Hello,

We make test equipment for electronics laboratories and sell it through dealers. They keep asking for a bench machine that taps and draws lines on two touch screens at once until the screens wear out. Please design one for us. We expect to sell 100 a year. It has to leave our works for under 3,000 euros, or the dealers' margin prices it out.

It must test two screens with active areas up to 100 x 150 mm side by side, or one 10 inch tablet (220 x 140 mm). Samples are 7 to 20 mm thick and have charging leads attached. The screens are capacitive and must feel each touch as they would a finger. Each stylus is rated for a payload of 0.8 kg. Its press must be settable from 200 to 800 gf and hold within 5 %. We need 60 taps a minute, lines at 50 mm/s, and each line within 0.2 mm of the last. A test of a million taps runs day and night, unattended.

The bench space is 950 mm wide, 700 deep and 620 high, cables included. Two people carry the machine, so 55 kg at most. Laboratories have 220 V, of which we may draw 200 W, and compressed air up to 8 bar. Our dealers' fixtures need M6 threads on a 25 mm grid. Our usual 7 inch operating panel needs a 192 x 138 mm cut-out.

Screens break, so expect glass splinters and cleaning fluid on the work surface. People lean on machines: 200 N down on the part that carries the styluses must do no harm. An emergency stop must cut the drives and lift the styluses.

We have sheet metal, machining, printing, woodworking and electronics benches. Our regular suppliers do castings, mouldings, extrusions, gears, springs and surface finishes.

Regards,
Product manager

**Design reasoning**

**What a tap and a line ask for**

The press must stay within 5 % although glass bows and samples differ in height. At 200 gf that leaves 10 gf, so the force must not depend on position. With 0.8 kg of weights and a stylus of 155 g, the screen feels 0.955 kg, or 9.4 N. A soft nib can drag about as hard as it presses, so I also take 9.4 N sideways at each tip.

The other load case is the hand: 200 N at the worst place.

**Choices at the brief's limits**

| Question | Chosen | Rejected, and why |
|---|---|---|
| How to reach two screens | Beam held at one end by a Y slide on the left | Bridge on two Y slides: a second slide, even undriven, adds about 7 kg and its price, and blocks loading from the right. Moving table: charging leads and fixtures of unknown mass would move too. |
| Press | Loose weights on a free rod | Air pressure: 200 gf on a 16 mm piston is 0.1 bar, and the regulator starts at 0.5. Spring: its force changes with height. |
| Lift | Air cylinder behind the stylus | Cylinder above it: rod top at 515, 28 of piston rod and 78 of body make 621 before any bracket. The limit is 620. |
| X and Y drive | 16 x 5 ball screw | Belt on a 40 mm per turn pulley: one full motor step is 0.2 mm, the whole tolerance. The screw's is 0.025. |
| Slide body | Base and two walls, screwed together | One billet: the X channel needs 10.5 kg of stock for 5.9 kg of metal. |
| Table | 10 mm aluminium | Steel of that size is 12.7 kg heavier and takes the machine past 55 kg. |

**A beam held at one end**

The X slide is 505 long and is bolted to the Y carriage. About the Y slide's axis, the hand gives 200 N x 0.449 m = 90 N m. Beam and loaded carriage add roughly 40. Over rails 65 apart, 130 N m is 2,000 N a rail. The runner nearer the beam takes two thirds. With its share of the weight and the heads' overhang that is about 1,500 N, or 1,700 with the hand on the front of the right head, against a rating of 7.8 kN.

The beam itself hardly bends: 200 x 350³ / (3 x 69,000 x 2.4 million) = 0.02 mm. The table bends more. Taken as a strip held only at its two sides and turned at one of them, it lets the beam's end dip by 90,000 x 525 x 449 / (3 x 69,000 x 37,500) = 2.7 mm under the hand, and springs back. The free rod makes such dips harmless to the press.

**Two slides from one set of pieces**

Both slides are 100 wide and share the end plate, motor plate, bearing block, nut housing, rails and motor. Bases, walls, ball screws and carriages differ. This serves the price.

One wall is dowelled to the base. The other is drawn up against the end plate and motor plate before it is screwed down, so no plate has to fit a given gap. A matched pair of 7001 bearings takes the thrust near the motor; a 6000 floats at the far end.

| Axis | Needed | Available |
|---|---|---|
| Y | 17 kg at 1 m/s², 19 N drag, about 30 N of seals: under 70 N | 2π x 0.62 N m x 0.9 / 5 mm = 700 N at 50 mm/s |
| X | about 5 kg: under 60 N | 700 N |
| Each lift | about 1.3 kg: 13 N | 181 mm² at 4 bar, less friction: 69 N |

The margin keeps axes without encoders from losing steps. At stall, 2.2 N m gives about 2,400 N, once bearings and seals have taken their share. The two 5 mm dowels under the bearing block then see 2,400 / (2 x 19.6) = 61 MPa. The coupling carries 3 N m.

Photo switches mark the ends of travel. Polyurethane buffers follow, then metal stops.

**A stylus that only weighs**

The cylinder moves a lift plate with a long ball bush. The 10 mm stylus rod hangs in that bush by its weight seat. When the tip lands, the bush travels on and the rod floats, by up to 28 mm.

A 9 mm miniature rail guides the lift. Drag loads it with 9.4 N x 0.16 m = 1.5 N m, against 19 allowed. The piston rod has side play in the plate, so the cylinder takes hardly any side load.

The nib is conductive silicone on a brass tip, earthed through screws, rod and guides. Each head slides along a short T rail, so the 170 mm spacing can be reduced.

**Pieces and processes**

At 100 a year no piece earns a mould or die. Flat blanks, milled plates and turned bar need only programs and simple jigs.

| Pieces | Material | Process and what it asks |
|---|---|---|
| Cabinet, panel tray, rear cover | steel DC01, powder coated | laser, bending, welding; relief at bends |
| Mounting plate, supply tray, drip sheet | galvanised steel | laser; flat |
| Control plate, Y cover, shims | stainless 304 | laser; flat |
| Table, slides, carriages, head blocks | aluminium 6061-T6, anodised | milling; few holdings |
| Bearing caps and retainers, weight seats, tip holders | aluminium 6061-T6 | turning, then drilling |
| Tips, rod sleeves | brass C360 | turning |
| Bearing spacers | stainless 303 | turning |
| Stylus rods | hardened shaft | cut and faced |
| Sample clamps, tablet stop | acetal, kind to glass | milling |
| Signal board | FR4 | etched and soldered |

Motors, screws, guides, cylinders, valves, controller, safety relay and supply are bought.

**Leads, air and splinters**

The width limit leaves room for a hanging loop, so there is no cable chain. One motor cable, two switch leads and four air tubes hang from the beam's left end to sockets and unions in the cabinet's side. They want about 200 mm free on the left.

Both Y and X motors sit in line with their screws; the depth allows it, and no belt is needed.

Most of the grid's threads go through the table, and a sheet bedded in sealant shuts them from below. The front row and the right column lie over the cabinet's flanges, where the sheet can't reach and fluid would seep past to the 220 V wiring. They are blind: 5 of thread, drilled 8 deep, with the drill's point ending 0.5 above the underside. The earth thread under the Y slide is blind too, and thread locker fills those of the slide's own screws.

**Building and opening**

The cabinet is welded and coated, then receives the wired mounting plate from above. The table follows, with silicone under the heads of its six screws. Fluid could also creep in between table and flanges, so silicone fills the groove that the flanges' bends leave under the table's edge, and the four bend reliefs. Then come the Y slide, beam, carriage and heads.

For service, unplug the gantry, remove the Y cover, cut the silicone round the table, which is renewed on closing, and undo six screws. The table lifts off with the gantry on it; its earth lead has the slack to be undone once the table is raised. One of those screws is reached through a hole in the Y base.

**Check**

| Target | Verdict |
|---|---|
| Two screens, 100 x 150 | Met: 197 of shared X travel; 168 of reach behind a front clamp's face. The screens must lie 170 apart like the tips, not 226 as the clamps are drawn, where the tips share only 33 of width. That leaves 70 less two borders between them, so the two middle clamps, 50 long, must be staggered. For screens this long the two front clamps are screwed to the front row, where their M6 x 16 screws, which reach 9.4 into the table, are too long. Four M6 x 10, which reach 3.4, must be packed with the machine |
| 10 inch tablet | Met: for taps the two tips cover 367 across. Along X each tip travels 197, which would break a line of 220 in two, so for such lines the tablet lies along Y, which travels 260. The tips reach 209 behind the table's front edge, so 220 - 209 = 11 mm of screen and the border overhang. The tablet stop, screwed to that edge left of the stop button, has its face 36 in front of it, which leaves 36 - 11 = 25 for the border; sample clamps hold the other sides |
| 7 to 20 mm thick | Met: tip 31 above the table when up, 6 when down; for the thinnest, set the seat higher. Charging leads lie still, as the table does |
| Touch felt as a finger | To be tested; anodising insulates, so keep the joints of the earth path bare and measure it |
| Payload 0.8 kg; 200 to 800 gf | Met: 155 gf bare, 955 gf with 0.8 kg of loose weights, which are still to be specified as an accessory |
| Press within 5 % | To be tested; bush friction and the strike on landing decide |
| 60 taps a minute | Met by calculation: two strokes take 0.5 s at 100 mm/s |
| 50 mm/s | Met by calculation: 600 rpm, at which each motor gives 700 N and under 70 is needed |
| Lines within 0.2 mm | To be tested |
| A million taps, unattended | To be tested: 11.6 days, 50 km of piston travel; low air pressure halts the count |
| 950 x 700 x 620 | To be checked with the hood: about 840 x 632 x 551 without it, which leaves 110, 68 and 69 |
| 55 kg | To be checked with the hood: estimated at 45 to 50 without it, which leaves 5 to 10 |
| 220 V, 200 W | Met: 5.1 A at 24 V is 122 W before supply losses, and 175 W even at 70 % efficiency |
| Air to 8 bar | Met: regulated to 4 |
| M6 grid, panel cut-out | Met: 17 x 13 threads M6 at 25 mm; 192 x 138 |
| 200 N hand | Met by calculation: about 1,700 N on the worst runner, rated 7.8 kN; the beam's end dips by up to 2.7 mm and returns; the head's guide block, taken at the cylinder's pocket as its 4 mm floor alone, sees 200 x 56 / 52.8 = 212 MPa against a yield of 276 |
| Splinters and fluid | To be tested: the table is shut by the sheet below, blind threads over the flanges, and silicone round its joint and under its six screws' heads, but the slides are open and rely on their seals, and fluid off the front edge can run into the recessed panel, behind which lies 220 V: the control plate needs a gasket and the mains switch a sealing cap |
| Stop cuts drives, lifts styluses | Missed without air: the styluses then sink and rest by weight. With air on, they rise and the drives are cut. Each lift needs a return spring stronger than its 13 N plus friction, against which the cylinder then lowers it; the beam passes close behind the lift, so the spring's room has still to be checked |
| 100 a year | Met: no tooling to pay off |
| 3,000 euros | Not costed, which must be done, hood and springs included, before release; served by one Y slide, shared pieces, open-loop motors and no cable chain |

Weak spots still open:
- The Y runners stand only 58 apart, so 0.01 mm of play there is 0.07 at the far tip; preloaded ones must be specified.
- A landing tip strikes before it rests; the throttles must be set for that and the peak force measured.
- Fixture screws reaching more than 10 mm into the table press on the sheet below; in the front row and the right column they may reach only 5 mm. These limits must be marked on the table, as a sheet pushed off its sealant lets fluid through.

The gravest: without a guard, the axes can pinch a hand with 700 N at speed and up to 2,400 N at a stand. A clear hood must keep hands out, leave the stop button free although the heads run out above it, and cut the drives through the safety relay when opened; its size, weight and price have still to be worked out within the brief's limits.

The model that follows has neither the hood, the lift springs, the panel's seals, the loose weights nor the four short clamp screws yet. All must be added before release.

design.py (build123d, millimetres) builds the pieces and their assembly, and ends with product, the parts list, where each made piece names the folder of its shop programs. Its other words: bodies: what moves as one, the first standing still; joins: how the copies of a body hold; joints: a tree, each at 0 in the pose drawn; holds_by: the pair that keeps a setting, or hand, or load; stops: copies that meet at the end of a range; couples: gears, screws, belts and cables; cables: drawn only; order: each copy with the way it comes from, and how far; show: about six seconds of the product at work; yearly: how many are made in a year; spec: the ratings, loads, sizes and flows of such a product; drives: what moves each axis; tools: tool points with their payload; unit: two parts of one bought reducer or screw. Part 1 of 4:

FILE: design.py
"""Two-head click and scribing tester for tablet screens."""

import math
from collections import defaultdict, namedtuple

from build123d import *


# ---------------------------------------------------------------- screws and holes
PITCH = {3: 0.5, 4: 0.7, 5: 0.8, 6: 1.0, 10: 1.5}  # ISO 261 coarse
CLEAR = {3: 3.4, 4: 4.5, 5: 5.5, 6: 6.6}  # ISO 273 medium
CBORE = {3: (6.5, 3.5), 4: (7.5, 4.5), 5: (10, 5.5), 6: (11, 6.5)}  # across and deep, for ISO 4762 heads
CAP_HEAD = {3: (5.5, 2.5), 4: (7, 3), 5: (8.5, 4), 6: (10, 5)}  # ISO 4762: head, key
PAN_HEAD = {3: (5.6, 2.4), 4: (8, 3.1), 5: (9.5, 3.7)}  # ISO 7045: across, high
CLINCH = {4: (5.4, 7.9, 2), 5: (6.4, 8.7, 2), 6: (8.7, 11, 4)}  # hole, body, high
STANDOFF_D, STANDOFF_H = {3: 4.2, 4: 7.1}, 10
G4, G8 = (13.16, 1.337), (9.73, 0.907)  # ISO 228 G1/4 and G1/8
DOWEL, DOWEL_L, DOWEL_TIGHT, DOWEL_IN = 5, 16, 4.97, 7  # m6: pressed into a blind hole of one piece, a close fit in a hole or slot of the other
PIN, PIN_L, PIN_TIGHT, PIN_IN = 3, 10, 2.97, 5  # the dowels of the heads
DOWEL_SLACK = 1  # a dowel's slot is so much longer than wide
EDGE = 0.5  # chamfer of edges and lead-ins
RUN_OUT = 3  # pitches drilled past a blind thread
REAM_STOCK, REAM_PAST = 0.2, 1

# A row of like holes. face: the way that the drilled face looks; at: the mouths; sink: depth of a counterbore; along: the way that a slot points.
Row = namedtuple("Row", "kind size face at depth through sink along", defaults=(True, 0, None))
WAY = {"+X": (1, 0, 0), "-X": (-1, 0, 0), "+Y": (0, 1, 0), "-Y": (0, -1, 0), "+Z": (0, 0, 1), "-Z": (0, 0, -1)}
BOTH = (-1, 1)


def tapped(size, face, at, depth, through=False):
    return Row("tap", size, face, at, depth, through)


def reamed(size, face, at, depth, through=True, sink=0):
    return Row("ream", size, face, at, depth, through, sink)


def hole_and_slot(name, pair):
    """The rows that take two dowels: the first stands in a reamed hole, the second in a slot that points at it."""
    first, second = pair.at
    along = tuple((Vector(first) - Vector(second)).normalized())
    return {name: pair._replace(at=[first]), name + "'s slot": pair._replace(kind="slot", at=[second], along=along)}


def dowel_seats(face, at):
    return reamed(DOWEL_TIGHT, face, at, DOWEL_IN, False)


def pin_seats(face, at):
    return reamed(PIN_TIGHT, face, at, PIN_IN, False)


def pin_holes(face, at):
    return reamed(PIN, face, at, PIN_L - PIN_IN + 1, False)


def clearance(size, face, at, depth):
    return Row("clear", size, face, at, depth)


def counterbored(size, face, at, depth):
    return Row("clear", size, face, at, depth, True, CBORE[size][1])


def four(a, b):
    return [(i * a / 2, j * b / 2) for i, j in ((-1, -1), (1, -1), (1, 1), (-1, 1))]


def shifted(at, points):
    return [(at[0] + x, at[1] + y) for x, y in points]


def polar(radius, degrees):
    return radius * math.cos(math.radians(degrees)), radius * math.sin(math.radians(degrees))


# ---------------------------------------------------------------- cabinet
FOOT_H, FOOT_D, FOOT_SPAN = 30, 40, (480, 450)
WELD_HOLE, WELD_COLLAR, WELD_NUT_H = 12.5, 1.15, 8  # DIN 929 M10
WIDTH, DEPTH, HEIGHT = 550, 450, 250  # depth at the top
SKIRT, LEAN = 80, 30
SHEET, PLATE_SHEET, BEND_R = 1.5, 2, 1.5
SHEET_EDGE = 0.3  # cut edges of the cabinet that a hand meets are broken so much before coating
FLANGE, RELIEF_W, RELIEF_H = 28, 2, 4  # top flanges
SETBACK = (HEIGHT - SKIRT) * math.tan(math.radians(LEAN))
SLOPE = (HEIGHT - SKIRT) / math.cos(math.radians(LEAN))
SLOPE_MIDDLE = Location((0, -SETBACK / 2, (HEIGHT + SKIRT) / 2), (90 - LEAN, 0, 0))
WINDOW, RECESS = (350, 175), 10
TRAY_OPENING, TRAY_CORNER = (324, 152), 22
CONTROL, CONTROL_CORNER = (346, 171), 2
CONTROL_SCREWS = four(334, 157)
SCREEN_AT, SCREEN_CUT = (-38, -6), (192, 138)
STOP_AT, STOP_CUT = (118, 35), 22.3  # IEC 60947-5-1, 22 mm
ROCKER_AT, ROCKER_CUT = (118, -33), (22.2, 30.2)
CONTROL_STUD = (88, -55)
FLOOR = (WIDTH - 2 * SHEET, DEPTH + SETBACK - 2 * SHEET)
FLOOR_Y = (DEPTH - SETBACK) / 2
FEET = four(*FOOT_SPAN)
INLET_STUD, EARTH_STUDS, REAR_STUD = (238, 345), [(238, 272), (238, 170)], (0, 20)
STUD_L, STUD_FLANGE, STUD_NUT, LUG_T, SERRATED_T = 12, 1, 3.2, 0.8, 0.5
LUG_Z = STUD_FLANGE + STUD_NUT
HATCH, HATCH_CORNER, HATCH_Z = (360, 160), 6, 125
REAR_COVER, REAR_CORNER = (400, 200), 5
REAR_SCREWS = [(x, s * 90) for s in BOTH for x in (-190, 0, 190)]
FAN_X, FAN, FAN_T, FAN_BORE = -120, 80, 25, 76
FAN_HOLES = four(71.5, 71.5)
VENT_W = 4
VENTS = [(FAN_X + 7 * k, long) for k, long in zip(range(-4, 5), (46, 60, 68, 72, 74, 72, 68, 60, 46))] + [(60 + 8 * k, 100) for k in range(13)]
INLET_AT, INLET_CUT = (238, 90), (27.5, 32)  # IEC 60320 C14
GROMMET_HOLE, GROMMET_BORE, GROMMET_AT = 14, 10, (69, 15)
Round = namedtuple("Round", "thread ring flats front back long cable")
ROUND = {"Motor": Round(16, 19, 18, 11.5, 12, 40, 7), "Switch": Round(12, 15, 14, 9.5, 10, 35, 5)}  # GX16-4 and GX12-3 sockets and plugs
UNION, UNION_FLATS, UNION_L, PANEL_PLAY = 12, 14, 15, 0.2  # bulkhead unions of the air tubes
LOOM_AT = (275, 125)  # the X motor's socket in the left wall
MOTOR_SOCKET_AT = (-225, 215)  # the Y motor's, in the back
SWITCH_SOCKETS = {"X": shifted(LOOM_AT, [(30, 0), (-30, 0)]), "Y": [(380, 205), (410, 205)]}
UNIONS = shifted(LOOM_AT, [(y, 28) for y in (33, 11, -11, -33)])
MOUNT, MOUNT_CORNER, MOUNT_Y = (440, 360), 5, 225
MOUNT_SCREWS = [(x, MOUNT_Y + y) for x, y in four(420, 340)]

# ---------------------------------------------------------------- electrics and air on the mounting plate
FAN_LEAD, WIRE, SWITCH_LEAD, SIGNAL, POWER, MULTICORE, MOTOR_CABLE = 1.5, 2.5, 3, 4, 5, 6, 7  # cables
SUPPLY_AT, SUPPLY = (40, 335), (215, 115, 30)
SUPPLY_HOLES, HEAD_ROOM = four(150, 50), 10
SUPPLY_TRAY, SUPPLY_TRAY_HOLES = (245, 70), [(s * 115, 0) for s in BOTH]
DRIVER_AT, DRIVER = {"X": (-180, 310), "Y": (-120, 310)}, (34, 118, 76)
DRIVER_HOLES = [(0, s * 55.5) for s in BOTH]
DRIVER_PLUGS, PLUG_H = {"power": (-32, 2), "motor": (-8, 4), "signal": (30, 6)}, 10  # place, poles
DIN_AT, DIN_L, DIN_H = (50, 215), 240, 7.5  # EN 60715, 35 x 7.5
DIN_HOLES = [(s * 110, 0) for s in BOTH]
PLC_X, RELAY_X, BREAKER_X, TERMINAL_X = -5, 52, 100, (138, 145)
BANK_AT, BANK, VALVE = (150, 85), (57, 58, 25), (18, 60, 27)
BANK_HOLES, VALVE_PITCH, OUTLET_PITCH, EXHAUST_Y = [(-24, -34), (24, 34)], 19, 19, 19
BOARD_AT, BOARD, BOARD_T = (-125, 115), (180, 80), 1.6
BOARD_HOLES = [(x, s * 35) for s in BOTH for x in (-85, 0, 85)]
BOARD_ROW, BOARD_PITCH = 30, 5.08
FUSES, FUSE_PEG = {"drives": (-30, 8), "controls": (-18, 20), "valves": (-66, -22)}, 2.7
BOARD_TERMINALS = {  # coded plug-in terminals: place along the edge, rear (1) or front (-1), poles
    "X driver": (-71, 1, 2), "Y driver": (-57, 1, 2), "relay contacts": (-43, 1, 2), "supply": (-29, 1, 2), "fan": (-15, 1, 2), "controller": (36, 1, 11),
    "panel": (-71, -1, 2), "left valve": (-43, -1, 2), "right valve": (-29, -1, 2), "pressure switch": (-15, -1, 2),
    "relay control": (18, -1, 4), "X switches": (43, -1, 4), "Y switches": (68, -1, 4)}

# ---------------------------------------------------------------- bought parts of the slides
RAIL_L, RAIL_W, RAIL_H, RAIL_GAUGE, RAIL_SINK = 405, 15, 12.5, 65, 5.3  # low 15 mm profile rail
RAIL_HOLES = [35 + 60 * k for k in range(7)]
RUNNER_L, RUNNER_BODY, RUNNER_W, RUNNER_H, RUNNER_GAP = 56.8, 39.8, 34, 24, 4.5
RUNNER_HOLES = four(26, 26)
SCREW_D, LEAD = 16, 5
FIXED_D, FIXED_L, LOCK_L, DRIVE_D, DRIVE_L, FLOAT_D, FLOAT_L = 12, 36, 14, 10, 15, 10, 11
NUT_D, NUT_L, NUT_FLANGE, NUT_FLANGE_T, NUT_FLATS = 28, 40, 48, 10, 40  # DIN 69051 form B
NUT_HOLES = [polar(19, a) for a in (45, 90, 135, 225, 270, 315)]
FIXED_OD, FLOAT_OD, BEARING_W = 28, 26, 8  # 7001 and 6000
COUPLING_D, COUPLING_L, COUPLING_SCREWS = 25, 25, [(4, 8.5, 3), (21, 8.5, 3)]
MOTOR, MOTOR_L, MOTOR_FRONT, MOTOR_REAR, MOTOR_FLANGE = 57, 84, 13, 11, 5
MOTOR_PILOT, MOTOR_HOLES, SHAFT_D, SHAFT_L = 38.1, four(47.14, 47.14), 8, 21  # NEMA 23
PAD_D, PAD_T, PAD_PROUD, PAD_ROOM = 8, 6, 1.5, 10  # a buffer is squeezed flush, then metal meets metal
SWITCH_HOLES, SWITCH_EAR, SWITCH_SLOT, SWITCH_Z = (-9.5, 9.5), 3.2, 6.7, 36
CLIP_BORE, TUBE_CLIP_BORE, CLIP_T, CLIP_DROP, CLIP_Z, CLIPS = 15, 10, 1.5, 14, 22, (130, 250, 370, 485)
TIE_BORE = 14  # drawn tight round the loom

# ---------------------------------------------------------------- slides: x runs from the capped end to the motor
LENGTH = {"Y": 425, "X": 505}
TRAVEL = {"Y": (-196, 64), "X": (-25, 172)}  # all that rails and screws allow
OVERRUN = 2.5
SLIDE_W, BASE_T, WALL_T, WALL_H = 100, 10, 25, 67
CHANNEL = SLIDE_W - 2 * WALL_T
WALL_Y = (SLIDE_W - WALL_T) / 2
DATUM = -1  # the side whose wall is dowelled to the base; the other wall is drawn up to the end plate and the motor plate
SEAT, SEAT_R = 1, 5.5
SEAT_W = {DATUM: RAIL_W, -DATUM: RAIL_W + 0.5}  # one rail lies against its shoulder, the other is set parallel to it with a dial gauge
SEAT_L = RAIL_L + 6
AXIS_H = 35  # screw above the base
END_T, END_H = 12, 82
END_RELIEF, END_RELIEF_Z = 0.3, WALL_H - 2 * SEAT  # the end plate's head stands clear of the rails
END_SCREWS = (8, 58)
REBATE = 12
MOTOR_PLATE_W = CHANNEL + 2 * REBATE
MOTOR_PLATE_SCREWS, MOTOR_PLATE_DOWELS = [AXIS_H + s * 10 for s in BOTH], [AXIS_H + s * 25 for s in BOTH]
CAP_D, CAP_T, CAP_SQUARE = 50, 5, [polar(20, a) for a in (45, 135, 225, 315)]
SPIGOT_D, SPIGOT_H, CAP_ROOM = FLOAT_OD - 0.1, 2.5, 20
SHOULDER = 74  # from the motor's face to the fixed bearings
BLOCK_T, BLOCK_W, BLOCK_LIP, BLOCK_BORE = 22, CHANNEL - 0.5, 2.5, 22
BLOCK_SCREW_Y, BLOCK_DOWEL_Y = 8, 18  # the dowels take the thrust
RETAINER_D, RETAINER_T, RETAINER_SQUARE = 48, 5, four(27, 27)
RETAINER_GAP = 0.5  # its flange stands off the block, so that its screws clamp the outer rings
RETAINER_SPIGOT_D, RETAINER_SPIGOT_H = FIXED_OD - 0.1, BLOCK_T - BLOCK_LIP - 2 * BEARING_W + RETAINER_GAP
SPACER_D, SPACER_BORE, SPACER_L = 16, 12.1, 7.5
HOUSING_L, HOUSING_W, HOUSING_DOWN, HOUSING_UP, NECK_W = 40, 48, 34, 27, 30  # its foot meets the stop blocks
HOUSING_SCREWS = four(24, 18)
SHIM_T = 0.5  # picked from 0.3 to 0.7 to fill the gap that is measured between housing and carriage
STOP_BLOCK, STOP_SCREW_X, STOP_DOWELS, STOP_PAD_Z = (28, 24, 10), 11.5, [(22, s * 7) for s in BOTH], 5.5
BLOCK_PAD_Z = AXIS_H + 22
CARRIAGE_H = BASE_T + WALL_H - SEAT + RUNNER_H  # a carriage's underside
HOUSING_TOP = CARRIAGE_H - BASE_T - AXIS_H - SHIM_T
CARRIAGE_T, CARRIAGE_W = 10, 103
COVER_L, COVER_T, COVER_SCREWS = 100, 10, (14, 84)
Y_COVER = (SHOULDER + BLOCK_LIP, CHANNEL - 1)
Y_COVER_SCREWS = [(BLOCK_T / 2, 0), (Y_COVER[0] - END_T / 2, 0)]
HOLD_DOWN, HOLD_DOWN_Y = {"Y": (40, 190, 337), "X": (390, 486)}, 18.5
HOLD_DOWELS = {"Y": (70, 310), "X": (370, 486)}
FLAG_W, FLAG_T, FLAG_DROP, BLADE_T, BLADE_H, FLAG_SCREWS = 20, 6, 58, 1.5, 8, (-4.5, 4.5)

# ---------------------------------------------------------------- places
TABLE_T = 10
TABLE_TOP = FOOT_H + HEIGHT + TABLE_T
Y_SLIDE_X, Y_SLIDE_FRONT = (SLIDE_W - WIDTH) / 2, 25
BEAM_Y, BEAM_Z = 285, TABLE_TOP + CARRIAGE_H + CARRIAGE_T
BEAM_END = LENGTH["X"] - WIDTH / 2
CARRIAGE_X, CARRIAGE_Z = -51, BEAM_Z + CARRIAGE_H
RUNNERS = {"Y": (-19, 39), "X": (-65, 65)}  # from the nut housing's middle
Y_CARRIAGE, X_CARRIAGE = (150, 125), (200, CARRIAGE_W)
Y_FLAG, X_FLAG = 64, 35
NUT_AT = {"Y": BEAM_Y - Y_SLIDE_FRONT, "X": BEAM_END - CARRIAGE_X}
NUT_ENDS = {"Y": [NUT_AT["Y"] + end for end in TRAVEL["Y"]], "X": [NUT_AT["X"] - end for end in TRAVEL["X"][::-1]]}
SWITCHES = {slide: [end + flag + s * FLAG_W / 2 for s, end in zip(BOTH, NUT_ENDS[slide])] for slide, flag in (("Y", Y_FLAG), ("X", -X_FLAG))}
STOP_BLOCKS = {slide: [Location((end + s * (HOUSING_L / 2 + OVERRUN), 0, BASE_T), (0, 0, 90 - 90 * s)) for s, end in zip(sides, NUT_ENDS[slide])]
               for slide, sides in (("Y", (-1,)), ("X", BOTH))}  # the bearing block is the rear stop of Y

# ---------------------------------------------------------------- table and clamps
GRID, GRID_FROM, GRID_COUNT = 25, (-150, 25), (17, 13)
GRID_MOUTH = 6.6  # the grid's threads are countersunk to this
GRID_BLIND = 5  # thread in the front row and the right column, which the drip sheet can't reach
TABLE_EDGE = 12.5
TABLE_CORNER = 1
TABLE_SCREW_X = [k * (WIDTH / 2 - TABLE_EDGE) for k in (-1, 0, 1)]
CHANNEL_SCREW = (Y_SLIDE_X + HOLD_DOWN_Y, 431.5)  # reached beside the Y coupling, so that the table lifts off with the gantry on it
FRONT_SCREWS = [(x, TABLE_EDGE) for x in TABLE_SCREW_X]
BACK_SCREWS = [CHANNEL_SCREW, *[(x, DEPTH - TABLE_EDGE) for x in TABLE_SCREW_X[1:]]]
DRIP_AT, DRIP, DRIP_T = (37.5, 187.5), (405, 305), 1  # shuts the grid from below, but for the blind threads over the cabinet's flanges
DRIP_SCREWS = [(i * 7 * GRID, j * 5 * GRID) for j in (-1, 0, 1) for i in (-1, 0, 1)]
CLAMP, CLAMP_T, LIP_W, LIP_H = 50, 5, 9, 12
SLOT_W, SLOT_FROM, SLOT_TO = 6.5, 16, 38
WASHER_D, WASHER_T, ROD_WASHER_T = 15, 1.6, 1.2
TABLET_STOP_X, TABLET_FACE = -50, 36  # a tablet that lies along Y overhangs the table's front edge by this much
TABLET_FOOT, TABLET_ARM, TABLET_LIP = (74, 8), 40, (10, 5)  # the lip stays lower than the thinnest sample and the lowered tips
TABLET_SCREWS = [s * 28 for s in BOTH]
CLAMPS = [  # middle between its screws, the way from its lip to its tail, screws behind the lip's face
    ((-125, 112.5), 180, 17), ((0, 112.5), 0, 20), ((-62.5, 50), 270, 22), ((-62.5, 175), 90, 17),
    ((100, 112.5), 180, 17), ((225, 112.5), 0, 17), ((162.5, 50), 270, 21), ((162.5, 175), 90, 17)]

# ---------------------------------------------------------------- heads: the stylus is at x = y = 0
HEAD_PITCH, STYLUS_Y, HEAD_W = 170, 145, 30
GUIDE_Z, GUIDE_T, GUIDE_L = 416, 14, 85
HANGER_T, HANGER_H = 10, 110
HANGER_Y = GUIDE_L - HEAD_W / 2 - HANGER_T
HANGER_SCREW_X, HANGER_SCREW_DOWN = 7.5, 7
FOOT_SCREW_X, PIN_X, SLIDER_PIN_Z, TEE_PIN_X = 5.5, 11.5, 8.5, 27
SLIDER_L, SLIDER_H, SLIDER_GAP = 66, 29.5, 0.5
JACK_X, JACK_Y = 8.5, 35
TEE_L, TEE_W, TEE_H, TEE_STEM_W, TEE_STEM_H, TEE_PLAY = 64, 34, 11, 20, 5, 0.2
TEE_Y, TEE_SCREWS = -30, (-17, 17)
TEE_X = (X_CARRIAGE[0] - TEE_L) / 2
KEEPER_Y, KEEPER_L, KEEPER_IN, KEEPER_SLOT = 11, 20, 2, (5.5, 2.5)  # a set screw in a closed slot keeps the slider on its rail
SLIDER_SLOT_Y = BEAM_Y + TEE_Y - STYLUS_Y - HANGER_Y - HANGER_T
CYLINDER_Y, CYLINDER_L, CYLINDER_SQUARE, BARREL_D, BORE, STROKE = 41, 78, 18.3, 17.3, 16, 25
NOSE_D, NOSE_L, PISTON_ROD, ROD_OUT, PORTS = 10, 8, 5, 28, (8, 73)
POCKET_W, POCKET_BACK, POCKET_R, POCKET_FLOOR = 18.6, 13, 3.5, 4
NOSE_HOLE = NOSE_D + 0.2
MINI_L, MINI_W, MINI_H, MINI_HOLES, MINI_SINK = 70, 9, 6.5, range(5, 70, 20), 3.5  # MGN9 rail behind the hanger
SHOE_L, SHOE_BODY, SHOE_W, SHOE_H, SHOE_GAP, SHOE_HOLES, SHOE_Z = 39.9, 29.9, 20, 10, 2, four(15, 16), 61  # its long runner
SEAT_PLAY, MINI_SEAT_R = 0.05, 3.5
MINI_Y = HANGER_Y + HANGER_T - SEAT
POST_Y, POST_T = MINI_Y + SHOE_H - SEAT, 10
LIFT_L, LIFT_T, LIFT_DOWN = HEAD_W / 2 + POST_Y + POST_T, 10, 23
POST_SHOE = SHOE_Z + LIFT_DOWN - LIFT_T
POST_H = POST_SHOE + 15
SLEEVE_D, SLEEVE_L, SLEEVE_HOLE, SLEEVE_FLANGE, SLEEVE_FLANGE_T, SLEEVE_FLATS = 7, LIFT_T + 0.1, 8, 13, 3, 11  # the piston rod floats in the lift plate
KEY_Y, KEY_L, KEY_SLOT, KEY_FLOOR = 8.6, 50, 3.2, 6.5  # a pin behind the rod keeps the holder's screws pointing away from the Y slide
BUSH_D, BUSH_L, BUSH_RACE, BUSH_FLANGE, BUSH_FLANGE_T = 19, 55, 15, 30, 6  # LMK10L
BUSH_HOLES = [polar(14.5, a) for a in (45, 135, 225, 315)]
GUIDE_BORE = BUSH_D + 1  # the bush passes without touching
ROD_D, ROD_L = 10, 164
SEAT_D, SEAT_T = 34, 9
SEAT_TURN = 90  # the weight seat's set screw faces left, where a hexagon key reaches it
HOLDER_D, HOLDER_L, HOLDER_SCREWS, HOLDER_GRIP, FLOAT = 19, 29, (6, 23), 14, 28
SLIP_BORE = ROD_D + 0.05
TIP_SHANK, TIP_OUT, TIP_COLLAR, TIP_COLLAR_T = 9.95, 15, 13, 2  # the collar bears on the holder
NIB_D, NIB_H, NIB_T, KNOB_D, TIP_NECK, TIP_NECK_L = 8, 9, 3, 5, 4, 2
AIR_BLOCK, AIR_PORTS, AIR_TOP_Y = (69, 40, 12), (-19.5, -6.5, 6.5, 19.5), 12
AIR_SCREWS = [(s * 29, 31) for s in BOTH]
AIR_TURN = 25
TUBE_CLIP_AT = (-CLIP_DROP, 44)  # on the X carriage
THROTTLE_OUT, THROTTLE_UP, ELBOW_UP, ELBOW_OUT, COLLAR_H = 7.5, 17.5, 8, 13, 2.5
TUBE, HOSE, TUBE_STOP = 4, 8, 3
REGULATOR_AT, REGULATOR_OFF, REGULATOR = (135, 182), 36, 38  # y and z of its ports, distance from the wall, body
BRACKET_Z, BRACKET_SCREWS = 19, [(s * 14, 0) for s in BOTH]

# ---------------------------------------------------------------- hole tables


def wall_screws(slide):
    return range(30, LENGTH[slide] - 20, 90)


def wall_dowels(slide):
    return 60, LENGTH[slide] - 90


def base_holes(slide):
    block = LENGTH[slide] - SHOULDER - BLOCK_LIP + BLOCK_T / 2

    def under_stops(points):
        return [tuple((place * Pos(x, y)).position) for place in STOP_BLOCKS[slide] for x, y in points]

    rows = {
        "wall screws": counterbored(5, "-Z", [(x, s * WALL_Y, 0) for s in BOTH for x in wall_screws(slide)], BASE_T),
        "bearing block screws": counterbored(5, "-Z", [(block, y, 0) for _, y, _ in BEARING_BLOCK_HOLES["base screws"].at], BASE_T),
        "hold-down screws": counterbored(6, "+Z", [(x, s * HOLD_DOWN_Y, BASE_T) for s in BOTH for x in HOLD_DOWN[slide]], BASE_T),
        "wall dowels": dowel_seats("+Z", [(x, DATUM * WALL_Y, BASE_T) for x in wall_dowels(slide)]),
        "bearing block dowels": dowel_seats("+Z", [(block, s * BLOCK_DOWEL_Y, BASE_T) for s in BOTH]),
        **hole_and_slot("hold-down dowel", reamed(DOWEL, "+Z", [(x, 0, BASE_T) for x in HOLD_DOWELS[slide][::-1]], BASE_T)),
        "stop block screws": tapped(5, "+Z", under_stops([(STOP_SCREW_X, 0)]), BASE_T, True),
        "stop block dowels": dowel_seats("+Z", under_stops(STOP_DOWELS))}
    if slide == "Y":
        rows["way to the table's screw"] = Row("drill", CBORE[6][0], "+Z", [(CHANNEL_SCREW[1] - Y_SLIDE_FRONT, -HOLD_DOWN_Y, BASE_T)], BASE_T)
    return rows


def wall_holes(slide, side):
    long, mid, out, face = LENGTH[slide], side * WALL_T / 2, side * WALL_T, "+Y" if side > 0 else "-Y"
    rows = {
        "base screws": tapped(5, "-Z", [(x, mid, 0) for x in wall_screws(slide)], 13),
        "rail screws": tapped(4, "+Z", [(x, side * RAIL_W / 2, WALL_H - SEAT) for x in RAIL_HOLES], 10),
        "end plate screws": counterbored(5, face, [(END_T / 2, out, z) for z in END_SCREWS], WALL_T),
        "motor plate screws": counterbored(5, face, [(long - END_T / 2, out, z) for z in MOTOR_PLATE_SCREWS], WALL_T - REBATE),
        **hole_and_slot("motor plate dowel", reamed(DOWEL, face, [(long - END_T / 2, out, z) for z in MOTOR_PLATE_DOWELS], WALL_T - REBATE, sink=3))}
    if side == DATUM:
        rows.update(hole_and_slot("base dowel", reamed(DOWEL, "-Z", [(x, mid, 0) for x in wall_dowels(slide)[::-1]], DOWEL_L - DOWEL_IN + 1, False)))
    if slide == "X":
        rows["cover screws"] = tapped(4, "+Z", [(long - COVER_L + x, mid, WALL_H) for x in COVER_SCREWS], 12)
    if (slide, side) in (("Y", 1), ("X", -1)):
        rows["switch screws"] = tapped(3, face, [(x + d, out, SWITCH_Z) for x in SWITCHES[slide] for d in SWITCH_HOLES], 8)
    if (slide, side) == ("X", -1):
        rows["clip screws"] = tapped(4, face, [(x, out, CLIP_Z) for x in CLIPS], 9)
    return rows


END_PLATE_HOLES = {
    "cap screws": tapped(5, "-X", [(0, y, AXIS_H + z) for y, z in CAP_SQUARE], END_T, True),
    "left wall screws": tapped(5, "+Y", [(END_T / 2, CHANNEL / 2, z) for z in END_SCREWS], 12),
    "right wall screws": tapped(5, "-Y", [(END_T / 2, -CHANNEL / 2, z) for z in END_SCREWS], 12)}
MOTOR_PLATE_HOLES = {
    "motor screws": tapped(4, "+X", [(END_T, y, AXIS_H + z) for y, z in MOTOR_HOLES], END_T, True),
    "left wall screws": tapped(5, "+Y", [(END_T / 2, MOTOR_PLATE_W / 2, z) for z in MOTOR_PLATE_SCREWS], 10),
    "right wall screws": tapped(5, "-Y", [(END_T / 2, -MOTOR_PLATE_W / 2, z) for z in MOTOR_PLATE_SCREWS], 10),
    "left dowels": dowel_seats("+Y", [(END_T / 2, MOTOR_PLATE_W / 2, z) for z in MOTOR_PLATE_DOWELS]),
    "right dowels": dowel_seats("-Y", [(END_T / 2, -MOTOR_PLATE_W / 2, z) for z in MOTOR_PLATE_DOWELS]),
    "cover screw": tapped(3, "+Z", [(END_T / 2, 0, WALL_H)], 6)}
BEARING_BLOCK_HOLES = {
    "retainer screws": tapped(4, "+X", [(BLOCK_T, y, AXIS_H + z) for y, z in RETAINER_SQUARE], 9),
    "base screws": tapped(5, "-Z", [(BLOCK_T / 2, s * BLOCK_SCREW_Y, 0) for s in BOTH], 13),
    **hole_and_slot("base dowel", reamed(DOWEL, "-Z", [(BLOCK_T / 2, s * BLOCK_DOWEL_Y, 0) for s in BOTH], DOWEL_L - DOWEL_IN + 1, False)),
    "cover screw": tapped(3, "+Z", [(BLOCK_T / 2, 0, WALL_H)], 6)}
STOP_HOLES = {
    "screw": counterbored(5, "+Z", [(STOP_SCREW_X, 0, STOP_BLOCK[2])], STOP_BLOCK[2]),
    **hole_and_slot("dowel", reamed(DOWEL, "-Z", [(*at, 0) for at in STOP_DOWELS], STOP_BLOCK[2]))}
CAP_HOLES = {"screws": clearance(5, "-Z", [(x, y, -CAP_T) for x, y in CAP_SQUARE], CAP_T)}
RETAINER_HOLES = {"screws": clearance(4, "-Z", [(x, y, -RETAINER_T) for x, y in RETAINER_SQUARE], RETAINER_T)}
HOUSING_HOLES = {
    "nut screws": tapped(5, "-X", [(-HOUSING_L / 2, y, z) for y, z in NUT_HOLES], 12),
    "carriage screws": tapped(5, "+Z", [(x, y, HOUSING_TOP) for x, y in HOUSING_SCREWS], 13)}
COVER_HOLES = {"screws": counterbored(4, "+Z", [(x, s * WALL_Y, COVER_T) for s in BOTH for x in COVER_SCREWS], COVER_T)}
Y_CARRIAGE_HOLES = {
    "runner screws": counterbored(4, "+Z", [(s * RAIL_GAUGE / 2 + x, r + y, CARRIAGE_T) for s in BOTH for r in RUNNERS["Y"] for x, y in RUNNER_HOLES], CARRIAGE_T),
    "housing screws": counterbored(5, "+Z", [(y, x, CARRIAGE_T) for x, y in HOUSING_SCREWS], CARRIAGE_T),
    "beam screws": tapped(6, "+Z", [(BEAM_END - x - Y_SLIDE_X, s * HOLD_DOWN_Y, CARRIAGE_T) for s in BOTH for x in HOLD_DOWN["X"]], CARRIAGE_T, True),
    "beam dowels": dowel_seats("+Z", [(BEAM_END - x - Y_SLIDE_X, 0, CARRIAGE_T) for x in HOLD_DOWELS["X"]]),
    "flag screws": tapped(4, "-X", [(-CARRIAGE_W / 2, Y_FLAG + x, CARRIAGE_T / 2) for x in FLAG_SCREWS], 8)}
X_CARRIAGE_HOLES = {
    "runner screws": counterbored(4, "+Z", [(r + x, s * RAIL_GAUGE / 2 + y, CARRIAGE_T) for s in BOTH for r in RUNNERS["X"] for x, y in RUNNER_HOLES], CARRIAGE_T),
    "housing screws": counterbored(5, "+Z", [(x, y, CARRIAGE_T) for x, y in HOUSING_SCREWS], CARRIAGE_T),
    "head rail screws": tapped(4, "+Z", [(s * TEE_X + x, TEE_Y, CARRIAGE_T) for s in BOTH for x in TEE_SCREWS], CARRIAGE_T, True),
    "head rail pins": pin_seats("+Z", [(s * TEE_X + k * TEE_PIN_X, TEE_Y, CARRIAGE_T) for s in BOTH for k in BOTH]),
    "tube clip screw": tapped(4, "+Z", [(*TUBE_CLIP_AT, CARRIAGE_T)], CARRIAGE_T, True),
    "air block screws": tapped(4, "+Z", [(x, y - X_CARRIAGE[1] / 2, CARRIAGE_T) for x, y in AIR_SCREWS], CARRIAGE_T, True),
    "flag screws": tapped(4, "+Y", [(X_FLAG + x, CARRIAGE_W / 2, CARRIAGE_T / 2) for x in FLAG_SCREWS], 8)}
FLAG_HOLES = {"screws": clearance(4, "-Y", [(x, 0, -CARRIAGE_T / 2) for x in FLAG_SCREWS], FLAG_T)}
TABLE_HOLES = {
    "clamp grid": tapped(6, "+Z", [(GRID_FROM[0] + i * GRID, GRID_FROM[1] + j * GRID, TABLE_T) for j in range(1, GRID_COUNT[1]) for i in range(GRID_COUNT[0] - 1)], TABLE_T, True),
    "clamp grid's rim": tapped(6, "+Z", [(GRID_FROM[0] + i * GRID, GRID_FROM[1] + j * GRID, TABLE_T) for j in range(GRID_COUNT[1]) for i in range(GRID_COUNT[0])
                                         if j == 0 or i == GRID_COUNT[0] - 1], GRID_BLIND),
    "tablet stop screws": tapped(4, "-Y", [(TABLET_STOP_X + x, 0, TABLE_T / 2) for x in TABLET_SCREWS], 10),
    "cabinet screws": counterbored(6, "+Z", [(*at, TABLE_T) for at in FRONT_SCREWS + BACK_SCREWS], TABLE_T),
    "drip sheet screws": tapped(3, "-Z", [(*at, 0) for at in shifted(DRIP_AT, DRIP_SCREWS)], 6),
    "slide screws": tapped(6, "+Z", [(Y_SLIDE_X + s * HOLD_DOWN_Y, Y_SLIDE_FRONT + x, TABLE_T) for s in BOTH for x in HOLD_DOWN["Y"]], TABLE_T, True),
    "slide dowels": dowel_seats("+Z", [(Y_SLIDE_X, Y_SLIDE_FRONT + x, TABLE_T) for x in HOLD_DOWELS["Y"]]),
    "earth screw": tapped(4, "-Z", [(Y_SLIDE_X, 200, 0)], 6)}
TABLET_STOP_HOLES = {"screws": clearance(4, "-Y", [(x, -TABLET_FOOT[1], TABLE_T / 2) for x in TABLET_SCREWS], TABLET_FOOT[1])}
TEE_HOLES = {
    "screws": counterbored(4, "+Z", [(x, 0, TEE_H) for x in TEE_SCREWS], TEE_H),
    **hole_and_slot("pin", pin_holes("-Z", [(s * TEE_PIN_X, 0, 0) for s in BOTH]))}
SLIDER_ROOF = SLIDER_H + SLIDER_GAP - TEE_H - 2 * TEE_PLAY
SLIDER_HOLES = {
    "lock screws": tapped(5, "+Z", [(s * JACK_X, JACK_Y, SLIDER_H) for s in BOTH], SLIDER_ROOF, True),
    "keeper screw": tapped(5, "+Z", [(0, SLIDER_SLOT_Y + KEEPER_Y, SLIDER_H)], SLIDER_ROOF, True),
    "hanger screws": tapped(5, "-Y", [(s * HANGER_SCREW_X, 0, SLIDER_H - HANGER_SCREW_DOWN) for s in BOTH], 13),
    **hole_and_slot("hanger pin", pin_holes("-Y", [(s * PIN_X, 0, SLIDER_PIN_Z) for s in BOTH]))}
HANGER_HOLES = {
    "slider screws": counterbored(5, "-Y", [(s * HANGER_SCREW_X, 0, HANGER_H - HANGER_SCREW_DOWN) for s in BOTH], HANGER_T),
    "slider pins": pin_seats("+Y", [(s * PIN_X, HANGER_T, HANGER_H - SLIDER_H + SLIDER_PIN_Z) for s in BOTH]),
    "rail screws": tapped(3, "+Y", [(0, HANGER_T - SEAT, z) for z in MINI_HOLES], 6),
    "guide block screws": tapped(4, "-Z", [(s * FOOT_SCREW_X, HANGER_T / 2, 0) for s in BOTH], 12),
    **hole_and_slot("guide block pin", pin_holes("-Z", [(s * PIN_X, HANGER_T / 2, 0) for s in BOTH]))}
GUIDE_HOLES = {
    "cylinder nose": Row("drill", NOSE_HOLE, "+Z", [(0, CYLINDER_Y, POCKET_FLOOR)], POCKET_FLOOR),
    "hanger screws": counterbored(4, "-Z", [(s * FOOT_SCREW_X, HANGER_Y + HANGER_T / 2, 0) for s in BOTH], GUIDE_T),
    "hanger pins": pin_seats("+Z", [(s * PIN_X, HANGER_Y + HANGER_T / 2, GUIDE_T) for s in BOTH])}
LIFT_HOLES = {
    "stylus way": Row("drill", ROD_D + 1, "+Z", [(0, 0, LIFT_T)], LIFT_T),
    "bush screws": tapped(4, "+Z", [(x, y, LIFT_T) for x, y in BUSH_HOLES], LIFT_T, True),
    "key pin": reamed(PIN_TIGHT, "+Z", [(0, KEY_Y, LIFT_T)], LIFT_T),
    "rod sleeve": Row("drill", SLEEVE_HOLE, "+Z", [(0, CYLINDER_Y, LIFT_T)], LIFT_T),
    "post screws": counterbored(4, "-Z", [(s * FOOT_SCREW_X, POST_Y + POST_T / 2, 0) for s in BOTH], LIFT_T),
    "post pins": pin_seats("+Z", [(s * PIN_X, POST_Y + POST_T / 2, LIFT_T) for s in BOTH])}
POST_HOLES = {
    "runner screws": counterbored(3, "+Y", [(x, POST_T, POST_SHOE + z) for x, z in SHOE_HOLES], POST_T - SEAT),
    "lift plate screws": tapped(4, "-Z", [(s * FOOT_SCREW_X, POST_T / 2, 0) for s in BOTH], 12),
    **hole_and_slot("lift plate pin", pin_holes("-Z", [(s * PIN_X, POST_T / 2, 0) for s in BOTH]))}
SLEEVE_HOLES = {"piston rod": tapped(PISTON_ROD, "-Z", [(0, 0, -SLEEVE_FLANGE_T)], SLEEVE_FLANGE_T + SLEEVE_L, True)}
AIR_HOLES = {
    "passages": Row("drill", 5 - PITCH[5], "+Y", [(x, AIR_BLOCK[1], AIR_BLOCK[2] / 2) for x in AIR_PORTS], AIR_BLOCK[1] - AIR_TOP_Y + 3, False),
    "rear ports": tapped(5, "+Y", [(x, AIR_BLOCK[1], AIR_BLOCK[2] / 2) for x in AIR_PORTS], 5),
    "top ports": tapped(5, "+Z", [(x, AIR_TOP_Y, AIR_BLOCK[2]) for x in AIR_PORTS], 5),
    "screws": counterbored(4, "+Z", [(x, y, AIR_BLOCK[2]) for x, y in AIR_SCREWS], AIR_BLOCK[2])}
SEAT_HOLES = {"set screw": tapped(4, "+Y", [(0, SEAT_D / 2, SEAT_T / 2)], SEAT_D / 2 - 3, True)}
HOLDER_HOLES = {"side screws": tapped(4, "+X", [(HOLDER_D / 2, 0, z) for z in HOLDER_SCREWS], HOLDER_D / 2 - 3, True)}

# ---------------------------------------------------------------- features
UP = (Align.CENTER, Align.CENTER, Align.MIN)
DOWN = (Align.CENTER, Align.CENTER, Align.MAX)
CUT = Mode.SUBTRACT


def block(x, y, z, mode=Mode.ADD):
    """A box between the limits x, y and z; a single number is a width about zero."""
    limits = [v if isinstance(v, tuple) else (-v / 2, v / 2) for v in (x, y, z)]
    with Locations(tuple(sum(v) / 2 for v in limits)):
        Box(*(abs(b - a) for a, b in limits), mode=mode)


def rod(d, start, end, mode=Mode.ADD, at=(0, 0, 0), way="+Z"):
    """A cylinder from start to end along the way through at."""
    with Locations(Plane(at, z_dir=WAY[way]).offset(start)):
        Cylinder(d / 2, end - start, align=UP, mode=mode)


def hexagon(flats, start, end, mode=Mode.ADD):
    with BuildSketch(Plane.XY.offset(start)) as section:
        RegularPolygon(flats / 2, 6, major_radius=False)
    extrude(section.sketch, end - start, mode=mode)


def break_edges(piece, axis, ends=(0, -1), size=EDGE):
    """Chamfers all edges of the end faces along the axis."""
    faces = piece.faces().filter_by(axis).group_by(axis)
    chamfer([edge for k in ends for face in faces[k] for edge in face.edges()], size)


def dowel_slots(row):
    for at in row.at:
        with BuildSketch(Plane(at, x_dir=row.along, z_dir=WAY[row.face]).offset(-EDGE)) as section:
            SlotCenterToCenter(DOWEL_SLACK, row.size)
        extrude(section.sketch, EDGE - row.depth, mode=CUT)
        if not row.sink:
            extrude(section.sketch, EDGE, taper=-45, mode=CUT)


def drill(rows):
    for row in rows.values():
        if row.kind == "slot":
            dowel_slots(row)
        across = CLEAR[row.size] if row.kind == "clear" else row.size
        with Locations(*[Plane(at, z_dir=WAY[row.face]) for at in row.at]):
            if row.kind != "slot":
                Cylinder(across / 2, row.depth, align=DOWN, mode=CUT)
            if row.sink:
                Cylinder(CBORE[row.size][0] / 2, row.sink, align=DOWN, mode=CUT)
            if row.kind == "tap" and not row.through:
                Cylinder((row.size - PITCH[row.size]) / 2, row.depth + RUN_OUT * PITCH[row.size], align=DOWN, mode=CUT)
            if row.kind == "ream" and not row.through:
                Cylinder(round(row.size - REAM_STOCK, 1) / 2, row.depth + REAM_PAST, align=DOWN, mode=CUT)
            if row.kind == "ream" and not row.sink:
                Cone(across / 2, across / 2 + EDGE, EDGE, align=DOWN, mode=CUT)


def inner_line(line):
    """The inside of a bent sheet whose outside follows the line; the metal lies to the left."""
    points = [Vector(p) for p in line]
    left = [Vector(a.Y - b.Y, b.X - a.X).normalized() for a, b in zip(points, points[1:])]
    return [tuple(p + (a + b) * (SHEET / (1 + a.dot(b))))[:2] for p, a, b in zip(points, left[:1] + left, left + left[-1:])]


def bent_sheet(plane, line, width):
    """Gives the outside of its section."""
    with BuildSketch(plane) as section:
        with BuildLine():
            inside = inner_line(line)
            outside = FilletPolyline(*line, radius=BEND_R + SHEET)
            FilletPolyline(*inside, radius=BEND_R)
            Line(line[0], inside[0])
            Line(line[-1], inside[-1])
        make_face()
    extrude(section.sketch, width / 2, both=True)
    return outside


def break_outside(sheet, outside):
    """Breaks the cut edges round the outer skin of a sheet that is bent about x."""
    skin = sheet.faces().filter_by(lambda face: all(outside.distance_to((v.Y, v.Z)) < SHEET_EDGE for v in face.vertices()))
    edges = [edge for face in skin for edge in face.edges()]
    chamfer([edge for edge in edges if edges.count(edge) == 1], SHEET_EDGE)


# ---------------------------------------------------------------- cabinet pieces
FRONT_LINE = [(FLANGE, HEIGHT), (0, HEIGHT), (-SETBACK, SKIRT), (-SETBACK, 0)]
SOCKET_HOLE = {kind: size.thread + PANEL_PLAY for kind, size in ROUND.items()}


def make_cabinet_front():
    with BuildPart() as front:
        outside = bent_sheet(Plane.YZ, FRONT_LINE, WIDTH)
        with Locations(SLOPE_MIDDLE):
            Box(*WINDOW, 3 * SHEET, mode=CUT)
        break_outside(front, outside)
        with Locations(*[(*at, HEIGHT) for at in FRONT_SCREWS]):
            Hole(CLINCH[6][0] / 2, SHEET)
    return front.part


def make_cabinet_back():
    with BuildPart() as back:
        outside = bent_sheet(Plane.YZ, [(0, 0), (0, HEIGHT), (-FLANGE, HEIGHT)], WIDTH)
        with BuildSketch(Plane.XZ):
            with Locations((0, HATCH_Z)):
                RectangleRounded(*HATCH, HATCH_CORNER)
        extrude(amount=SHEET, mode=CUT)
        break_outside(back, outside)
        with BuildSketch(Plane.XZ):  # these edges stay square, for the clinch nuts and the inlet's catches
            with Locations(*shifted((0, HATCH_Z), REAR_SCREWS)):
                Circle(CLINCH[4][0] / 2)
            with Locations(INLET_AT):
                Rectangle(*INLET_CUT)
            with Locations(MOTOR_SOCKET_AT):
                Circle(SOCKET_HOLE["Motor"] / 2)
        extrude(amount=SHEET, mode=CUT)
        with Locations(*[(x, y - DEPTH, HEIGHT) for x, y in BACK_SCREWS]):
            Hole(CLINCH[6][0] / 2, SHEET)
    return back.part


SIDE_HOLES = {
    "left": {"motor socket": (SOCKET_HOLE["Motor"], [LOOM_AT]), "switch sockets": (SOCKET_HOLE["Switch"], SWITCH_SOCKETS["X"] + SWITCH_SOCKETS["Y"]),
             "air unions": (UNION + PANEL_PLAY, UNIONS)},
    "right": {"hose grommet": (GROMMET_HOLE, [GROMMET_AT]), "bracket nuts": (CLINCH[4][0], shifted((REGULATOR_AT[0], REGULATOR_AT[1] - FOOT_H), BRACKET_SCREWS))}}


def cabinet_side(hand):
    _, brow, knee, toe = inner_line(FRONT_LINE)
    with BuildPart() as side:
        with BuildSketch(Plane.YZ) as outline:
            Polygon(toe, (DEPTH - SHEET, 0), (DEPTH - SHEET, HEIGHT - SHEET), brow, knee, align=None)
            fillet(outline.vertices().filter_by(lambda v: v.Y > 1), BEND_R)
            with Locations((DEPTH / 2, HEIGHT)):
                Rectangle(DEPTH - 2 * FLANGE, 2 * RELIEF_H, mode=CUT)
            for d, centres in SIDE_HOLES[hand].values():
                with Locations(*centres):
                    Circle(d / 2, mode=CUT)
        extrude(amount=-SHEET)
        chamfer(side.edges().group_by(Axis.Z)[0].sort_by(Axis.X)[-1], SHEET_EDGE)  # its other edges lie in the seams
        bent_sheet(Plane.XZ.offset(-DEPTH / 2), [(0, HEIGHT - RELIEF_H), (0, HEIGHT), (-FLANGE, HEIGHT)], DEPTH - 2 * (FLANGE + RELIEF_W))
        if hand == "left":
            mirror(about=Plane.YZ, mode=Mode.REPLACE)
    return side.part


def make_left_side():
    return cabinet_side("left")


def make_right_side():
    return cabinet_side("right")


def make_cabinet_floor():
    with BuildPart() as floor:
        with BuildSketch():
            Rectangle(*FLOOR)
            with Locations(*FEET):
                Circle(WELD_HOLE / 2, mode=CUT)
            with Locations(*[(x, y - FLOOR_Y) for x, y in MOUNT_SCREWS]):
                Circle(STANDOFF_D[4] / 2, mode=CUT)
        extrude(amount=PLATE_SHEET)
    return floor.part


def make_panel_tray():
    """Its back lies on z = 0; its four rims are welded behind the window."""
    (a, b), high = (w / 2 + SHEET for w in WINDOW), RECESS + SHEET
    with BuildPart() as tray:
        bent_sheet(Plane.XZ, [(-a, high), (-a, 0), (a, 0), (a, high)], WINDOW[1] - 2 * BEND_R)
        bent_sheet(Plane.YZ, [(-b, high), (-b, 0), (b, 0), (b, high)], WINDOW[0] - 2 * BEND_R)
        with BuildSketch():
            RectangleRounded(*TRAY_OPENING, TRAY_CORNER)
            with Locations(*CONTROL_SCREWS):
                Circle(CLINCH[5][0] / 2)
        extrude(amount=SHEET, mode=CUT)
    return tray.part


def make_control_plate():
    with BuildPart() as plate:
        with BuildSketch():
            RectangleRounded(*CONTROL, CONTROL_CORNER)
            with Locations(*CONTROL_SCREWS):
                Circle(CLEAR[5] / 2, mode=CUT)
            with Locations(SCREEN_AT):
                Rectangle(*SCREEN_CUT, mode=CUT)
            with Locations(STOP_AT):
                Circle(STOP_CUT / 2, mode=CUT)
            with Locations(ROCKER_AT):
                Rectangle(*ROCKER_CUT, mode=CUT)
        extrude(amount=-SHEET)
    return plate.part

def make_rear_cover():
    with BuildPart() as cover:
        with BuildSketch():
            RectangleRounded(*REAR_COVER, REAR_CORNER)
            for x, long in VENTS:
                with Locations((x, 0)):
                    SlotOverall(long, VENT_W, rotation=90, mode=CUT)
        extrude(amount=SHEET)
        break_edges(cover, Axis.Z, size=SHEET_EDGE)
        with Locations(*REAR_SCREWS, *shifted((FAN_X, 0), FAN_HOLES)):
            Hole(CLEAR[4] / 2)
    return cover.part


MOUNT_NUTS = ([p for at in DRIVER_AT.values() for p in shifted(at, DRIVER_HOLES)] + shifted(DIN_AT, DIN_HOLES) + shifted(BANK_AT, BANK_HOLES)
              + shifted(SUPPLY_AT, SUPPLY_TRAY_HOLES))


def make_mounting_plate():
    with BuildPart() as plate:
        with BuildSketch():
            with Locations((0, MOUNT_Y)):
                RectangleRounded(*MOUNT, MOUNT_CORNER)
            with Locations(*MOUNT_SCREWS):
                Circle(CLEAR[4] / 2, mode=CUT)
            with Locations(*shifted(SUPPLY_AT, SUPPLY_HOLES)):
                Circle(HEAD_ROOM / 2, mode=CUT)
            with Locations(*shifted(BOARD_AT, BOARD_HOLES)):
                Circle(STANDOFF_D[3] / 2, mode=CUT)
            with Locations(*MOUNT_NUTS):
                Circle(CLINCH[4][0] / 2, mode=CUT)
        extrude(amount=PLATE_SHEET)
    return plate.part


def make_supply_tray():
    """The supply is screwed on from below, and comes out with the tray through the rear hatch."""
    with BuildPart() as tray:
        with BuildSketch():
            RectangleRounded(*SUPPLY_TRAY, MOUNT_CORNER)
            with Locations(*SUPPLY_HOLES, *SUPPLY_TRAY_HOLES):
                Circle(CLEAR[4] / 2, mode=CUT)
        extrude(amount=PLATE_SHEET)
    return tray.part


def make_signal_board():
    with BuildPart() as board:
        with BuildSketch():
            Rectangle(*BOARD)
            with Locations(*BOARD_HOLES):
                Circle(3.2 / 2, mode=CUT)
            with Locations(*FUSES.values()):
                Circle(FUSE_PEG / 2, mode=CUT)
        extrude(amount=BOARD_T)
    return board.part


def make_table():
    with BuildPart() as table:
        block(WIDTH, (0, DEPTH), (0, TABLE_T))
        fillet(table.edges().filter_by(Axis.Z), TABLE_CORNER)
        break_edges(table, Axis.Z)
        drill(TABLE_HOLES)
        for name, mouth in (("clamp grid", GRID_MOUTH), ("clamp grid's rim", GRID_MOUTH), ("cabinet screws", CBORE[6][0] + 2 * EDGE)):
            with Locations(*TABLE_HOLES[name].at):
                Cone(0, mouth / 2, mouth / 2, align=DOWN, mode=CUT)
    return table.part


def make_drip_sheet():
    """Bedded on a bead of sealant, it keeps splinters and cleaner out of the cabinet."""
    with BuildPart() as sheet:
        with BuildSketch():
            RectangleRounded(*DRIP, MOUNT_CORNER)
            with Locations(*DRIP_SCREWS):
                Circle(CLEAR[3] / 2, mode=CUT)
        extrude(amount=DRIP_T)
    return sheet.part


def make_sample_clamp():
    """The lip's face, which meets the sample, lies on x = 0."""
    with BuildPart() as clamp:
        block((0, CLAMP), CLAMP, (0, CLAMP_T))
        block((0, LIP_W), CLAMP, (0, LIP_H))
        with BuildSketch():
            with Locations(*[((SLOT_FROM + SLOT_TO) / 2, s * GRID / 2) for s in BOTH]):
                SlotCenterToCenter(SLOT_TO - SLOT_FROM, SLOT_W)
        extrude(amount=CLAMP_T, mode=CUT)
    return clamp.part


def make_tablet_stop():
    """Its foot sits on the table's front edge, y = 0; its arm is flush with the table's top."""
    (wide, thick), (lip, high) = TABLET_FOOT, TABLET_LIP
    with BuildPart() as stop:
        block(wide, (-thick, 0), (0, TABLE_T))
        block(TABLET_ARM, (-TABLET_FACE - lip, 0), (0, TABLE_T))
        block(TABLET_ARM, (-TABLET_FACE - lip, -TABLET_FACE), (0, TABLE_T + high))
        break_edges(stop, Axis.Z, ends=(-1,))
        drill(TABLET_STOP_HOLES)
    return stop.part


# ---------------------------------------------------------------- slide pieces
def slide_base(slide):
    with BuildPart() as base:
        block((0, LENGTH[slide]), SLIDE_W, (0, BASE_T))
        break_edges(base, Axis.Z)
        drill(base_holes(slide))
    return base.part


def slide_wall(slide, side):
    """The face toward the screw lies on y = 0."""
    long = LENGTH[slide]
    with BuildPart() as wall:
        block((0, long), (0, WALL_T), (0, WALL_H))
        break_edges(wall, Axis.Y, ends=(-1,))
        block((long - END_T, long), (0, REBATE), (0, WALL_H), CUT)
        with BuildSketch(Plane.XY.offset(WALL_H)):  # the rail's seat
            RectangleRounded(2 * SEAT_L, 2 * SEAT_W[side], SEAT_R)
        extrude(amount=-SEAT, mode=CUT)
        if side < 0:
            mirror(about=Plane.XZ, mode=Mode.REPLACE)
        drill(wall_holes(slide, side))
    return wall.part


def make_y_base():
    return slide_base("Y")


def make_x_base():
    return slide_base("X")


def make_y_left_wall():
    return slide_wall("Y", 1)


def make_y_right_wall():
    return slide_wall("Y", -1)


def make_x_front_wall():
    return slide_wall("X", 1)


def make_x_rear_wall():
    return slide_wall("X", -1)


def make_end_plate():
    with BuildPart() as plate:
        block((0, END_T), CHANNEL, (0, END_H))
        rod(FLOAT_OD, 0, END_T, CUT, (0, 0, AXIS_H), "+X")  # H7
        break_edges(plate, Axis.X)
        for s in BOTH:
            block((0, END_T), (s * (CHANNEL / 2 - END_RELIEF), s * CHANNEL / 2), (END_RELIEF_Z, END_H), CUT)
        drill(END_PLATE_HOLES)
    return plate.part


def make_motor_plate():
    with BuildPart() as plate:
        block((0, END_T), MOTOR_PLATE_W, (0, WALL_H))
        rod(MOTOR_PILOT, 0, END_T, CUT, (0, 0, AXIS_H), "+X")  # H7
        break_edges(plate, Axis.X)
        drill(MOTOR_PLATE_HOLES)
    return plate.part


def make_bearing_block():
    with BuildPart() as housing:
        block((0, BLOCK_T), BLOCK_W, (0, WALL_H))
        with Locations(Plane((BLOCK_T, 0, AXIS_H), z_dir=WAY["+X"])):
            CounterBoreHole(BLOCK_BORE / 2, FIXED_OD / 2, BLOCK_T - BLOCK_LIP)  # H7
        break_edges(housing, Axis.X)
        rod(PAD_ROOM, 0, PAD_T - PAD_PROUD, CUT, (0, 0, BLOCK_PAD_Z), "+X")
        drill(BEARING_BLOCK_HOLES)
    return housing.part


def make_bearing_cap():
    """The flange's seat lies on z = 0, the spigot above it."""
    with BuildPart() as cap:
        rod(CAP_D, -CAP_T, 0)
        rod(SPIGOT_D, 0, SPIGOT_H)
        break_edges(cap, Axis.Z)
        rod(CAP_ROOM, 0, SPIGOT_H, CUT)
        drill(CAP_HOLES)
    return cap.part


def make_bearing_retainer():
    with BuildPart() as retainer:
        rod(RETAINER_D, -RETAINER_T, 0)
        rod(RETAINER_SPIGOT_D, 0, RETAINER_SPIGOT_H)
        Hole(BLOCK_BORE / 2)
        break_edges(retainer, Axis.Z)
        drill(RETAINER_HOLES)
    return retainer.part


def make_bearing_spacer():
    with BuildPart() as spacer:
        rod(SPACER_D, 0, SPACER_L)
        Hole(SPACER_BORE / 2)
        break_edges(spacer, Axis.Z)
    return spacer.part


def make_nut_housing():
    with BuildPart() as housing:
        block(HOUSING_L, HOUSING_W, (-HOUSING_DOWN, HOUSING_UP))
        block(HOUSING_L, NECK_W, (HOUSING_UP, HOUSING_TOP))
        rod(NUT_D, -HOUSING_L, HOUSING_L, CUT, way="+X")  # H7, the nut's pilot
        chamfer(housing.edges().filter_by(GeomType.CIRCLE), EDGE)
        drill(HOUSING_HOLES)
    return housing.part


def make_housing_shim():
    with BuildPart() as shim:
        with BuildSketch():
            RectangleRounded(HOUSING_L, NECK_W, CONTROL_CORNER)
            with Locations(*HOUSING_SCREWS):
                Circle(CLEAR[5] / 2, mode=CUT)
        extrude(amount=SHIM_T)
    return shim.part


def make_stop_block():
    """The face that meets the nut housing lies on x = 0."""
    long, wide, high = STOP_BLOCK
    with BuildPart() as stop:
        block((0, long), wide, (0, high))
        block((0, PAD_T - PAD_PROUD), PAD_ROOM, (0, high), CUT)
        drill(STOP_HOLES)
    return stop.part


def make_y_carriage():
    with BuildPart() as carriage:
        block((-CARRIAGE_W / 2, Y_CARRIAGE[0] - CARRIAGE_W / 2), (-SLIDE_W / 2, Y_CARRIAGE[1] - SLIDE_W / 2), (0, CARRIAGE_T))
        break_edges(carriage, Axis.Z)
        drill(Y_CARRIAGE_HOLES)
    return carriage.part


def make_x_carriage():
    with BuildPart() as carriage:
        block(*X_CARRIAGE, (0, CARRIAGE_T))
        break_edges(carriage, Axis.Z)
        drill(X_CARRIAGE_HOLES)
    return carriage.part


def make_x_cover():
    with BuildPart() as cover:
        block((0, COVER_L), SLIDE_W, (0, COVER_T))
        break_edges(cover, Axis.Z)
        drill(COVER_HOLES)
    return cover.part


def make_y_cover():
    with BuildPart() as cover:
        with BuildSketch():
            RectangleRounded(*Y_COVER, CONTROL_CORNER, align=(Align.MIN, Align.CENTER))
            with Locations(*Y_COVER_SCREWS):
                Circle(CLEAR[3] / 2, mode=CUT)
        extrude(amount=SHEET)
    return cover.part


def make_flag():
    """The carriage's upper edge is the x axis;"""
    with BuildPart() as flag:
        block(FLAG_W, (0, FLAG_T), (-FLAG_DROP, 0))
        block(FLAG_W, (0, FLAG_T - BLADE_T), (-FLAG_DROP, BLADE_H - FLAG_DROP), CUT)
        drill(FLAG_HOLES)
    return flag.part


# ---------------------------------------------------------------- head pieces
def make_head_rail():
    with BuildPart() as rail:
        block(TEE_L, TEE_W, (TEE_STEM_H, TEE_H))
        break_edges(rail, Axis.Z, ends=(-1,))
        block(TEE_L, TEE_STEM_W, (0, TEE_STEM_H))
        with BuildSketch(Plane.XY.offset(TEE_H)):
            with Locations((0, KEEPER_Y)):
                SlotCenterToCenter(TEE_L - HEAD_W, KEEPER_SLOT[0])
        extrude(amount=-KEEPER_SLOT[1], mode=CUT)
        drill(TEE_HOLES)
    return rail.part
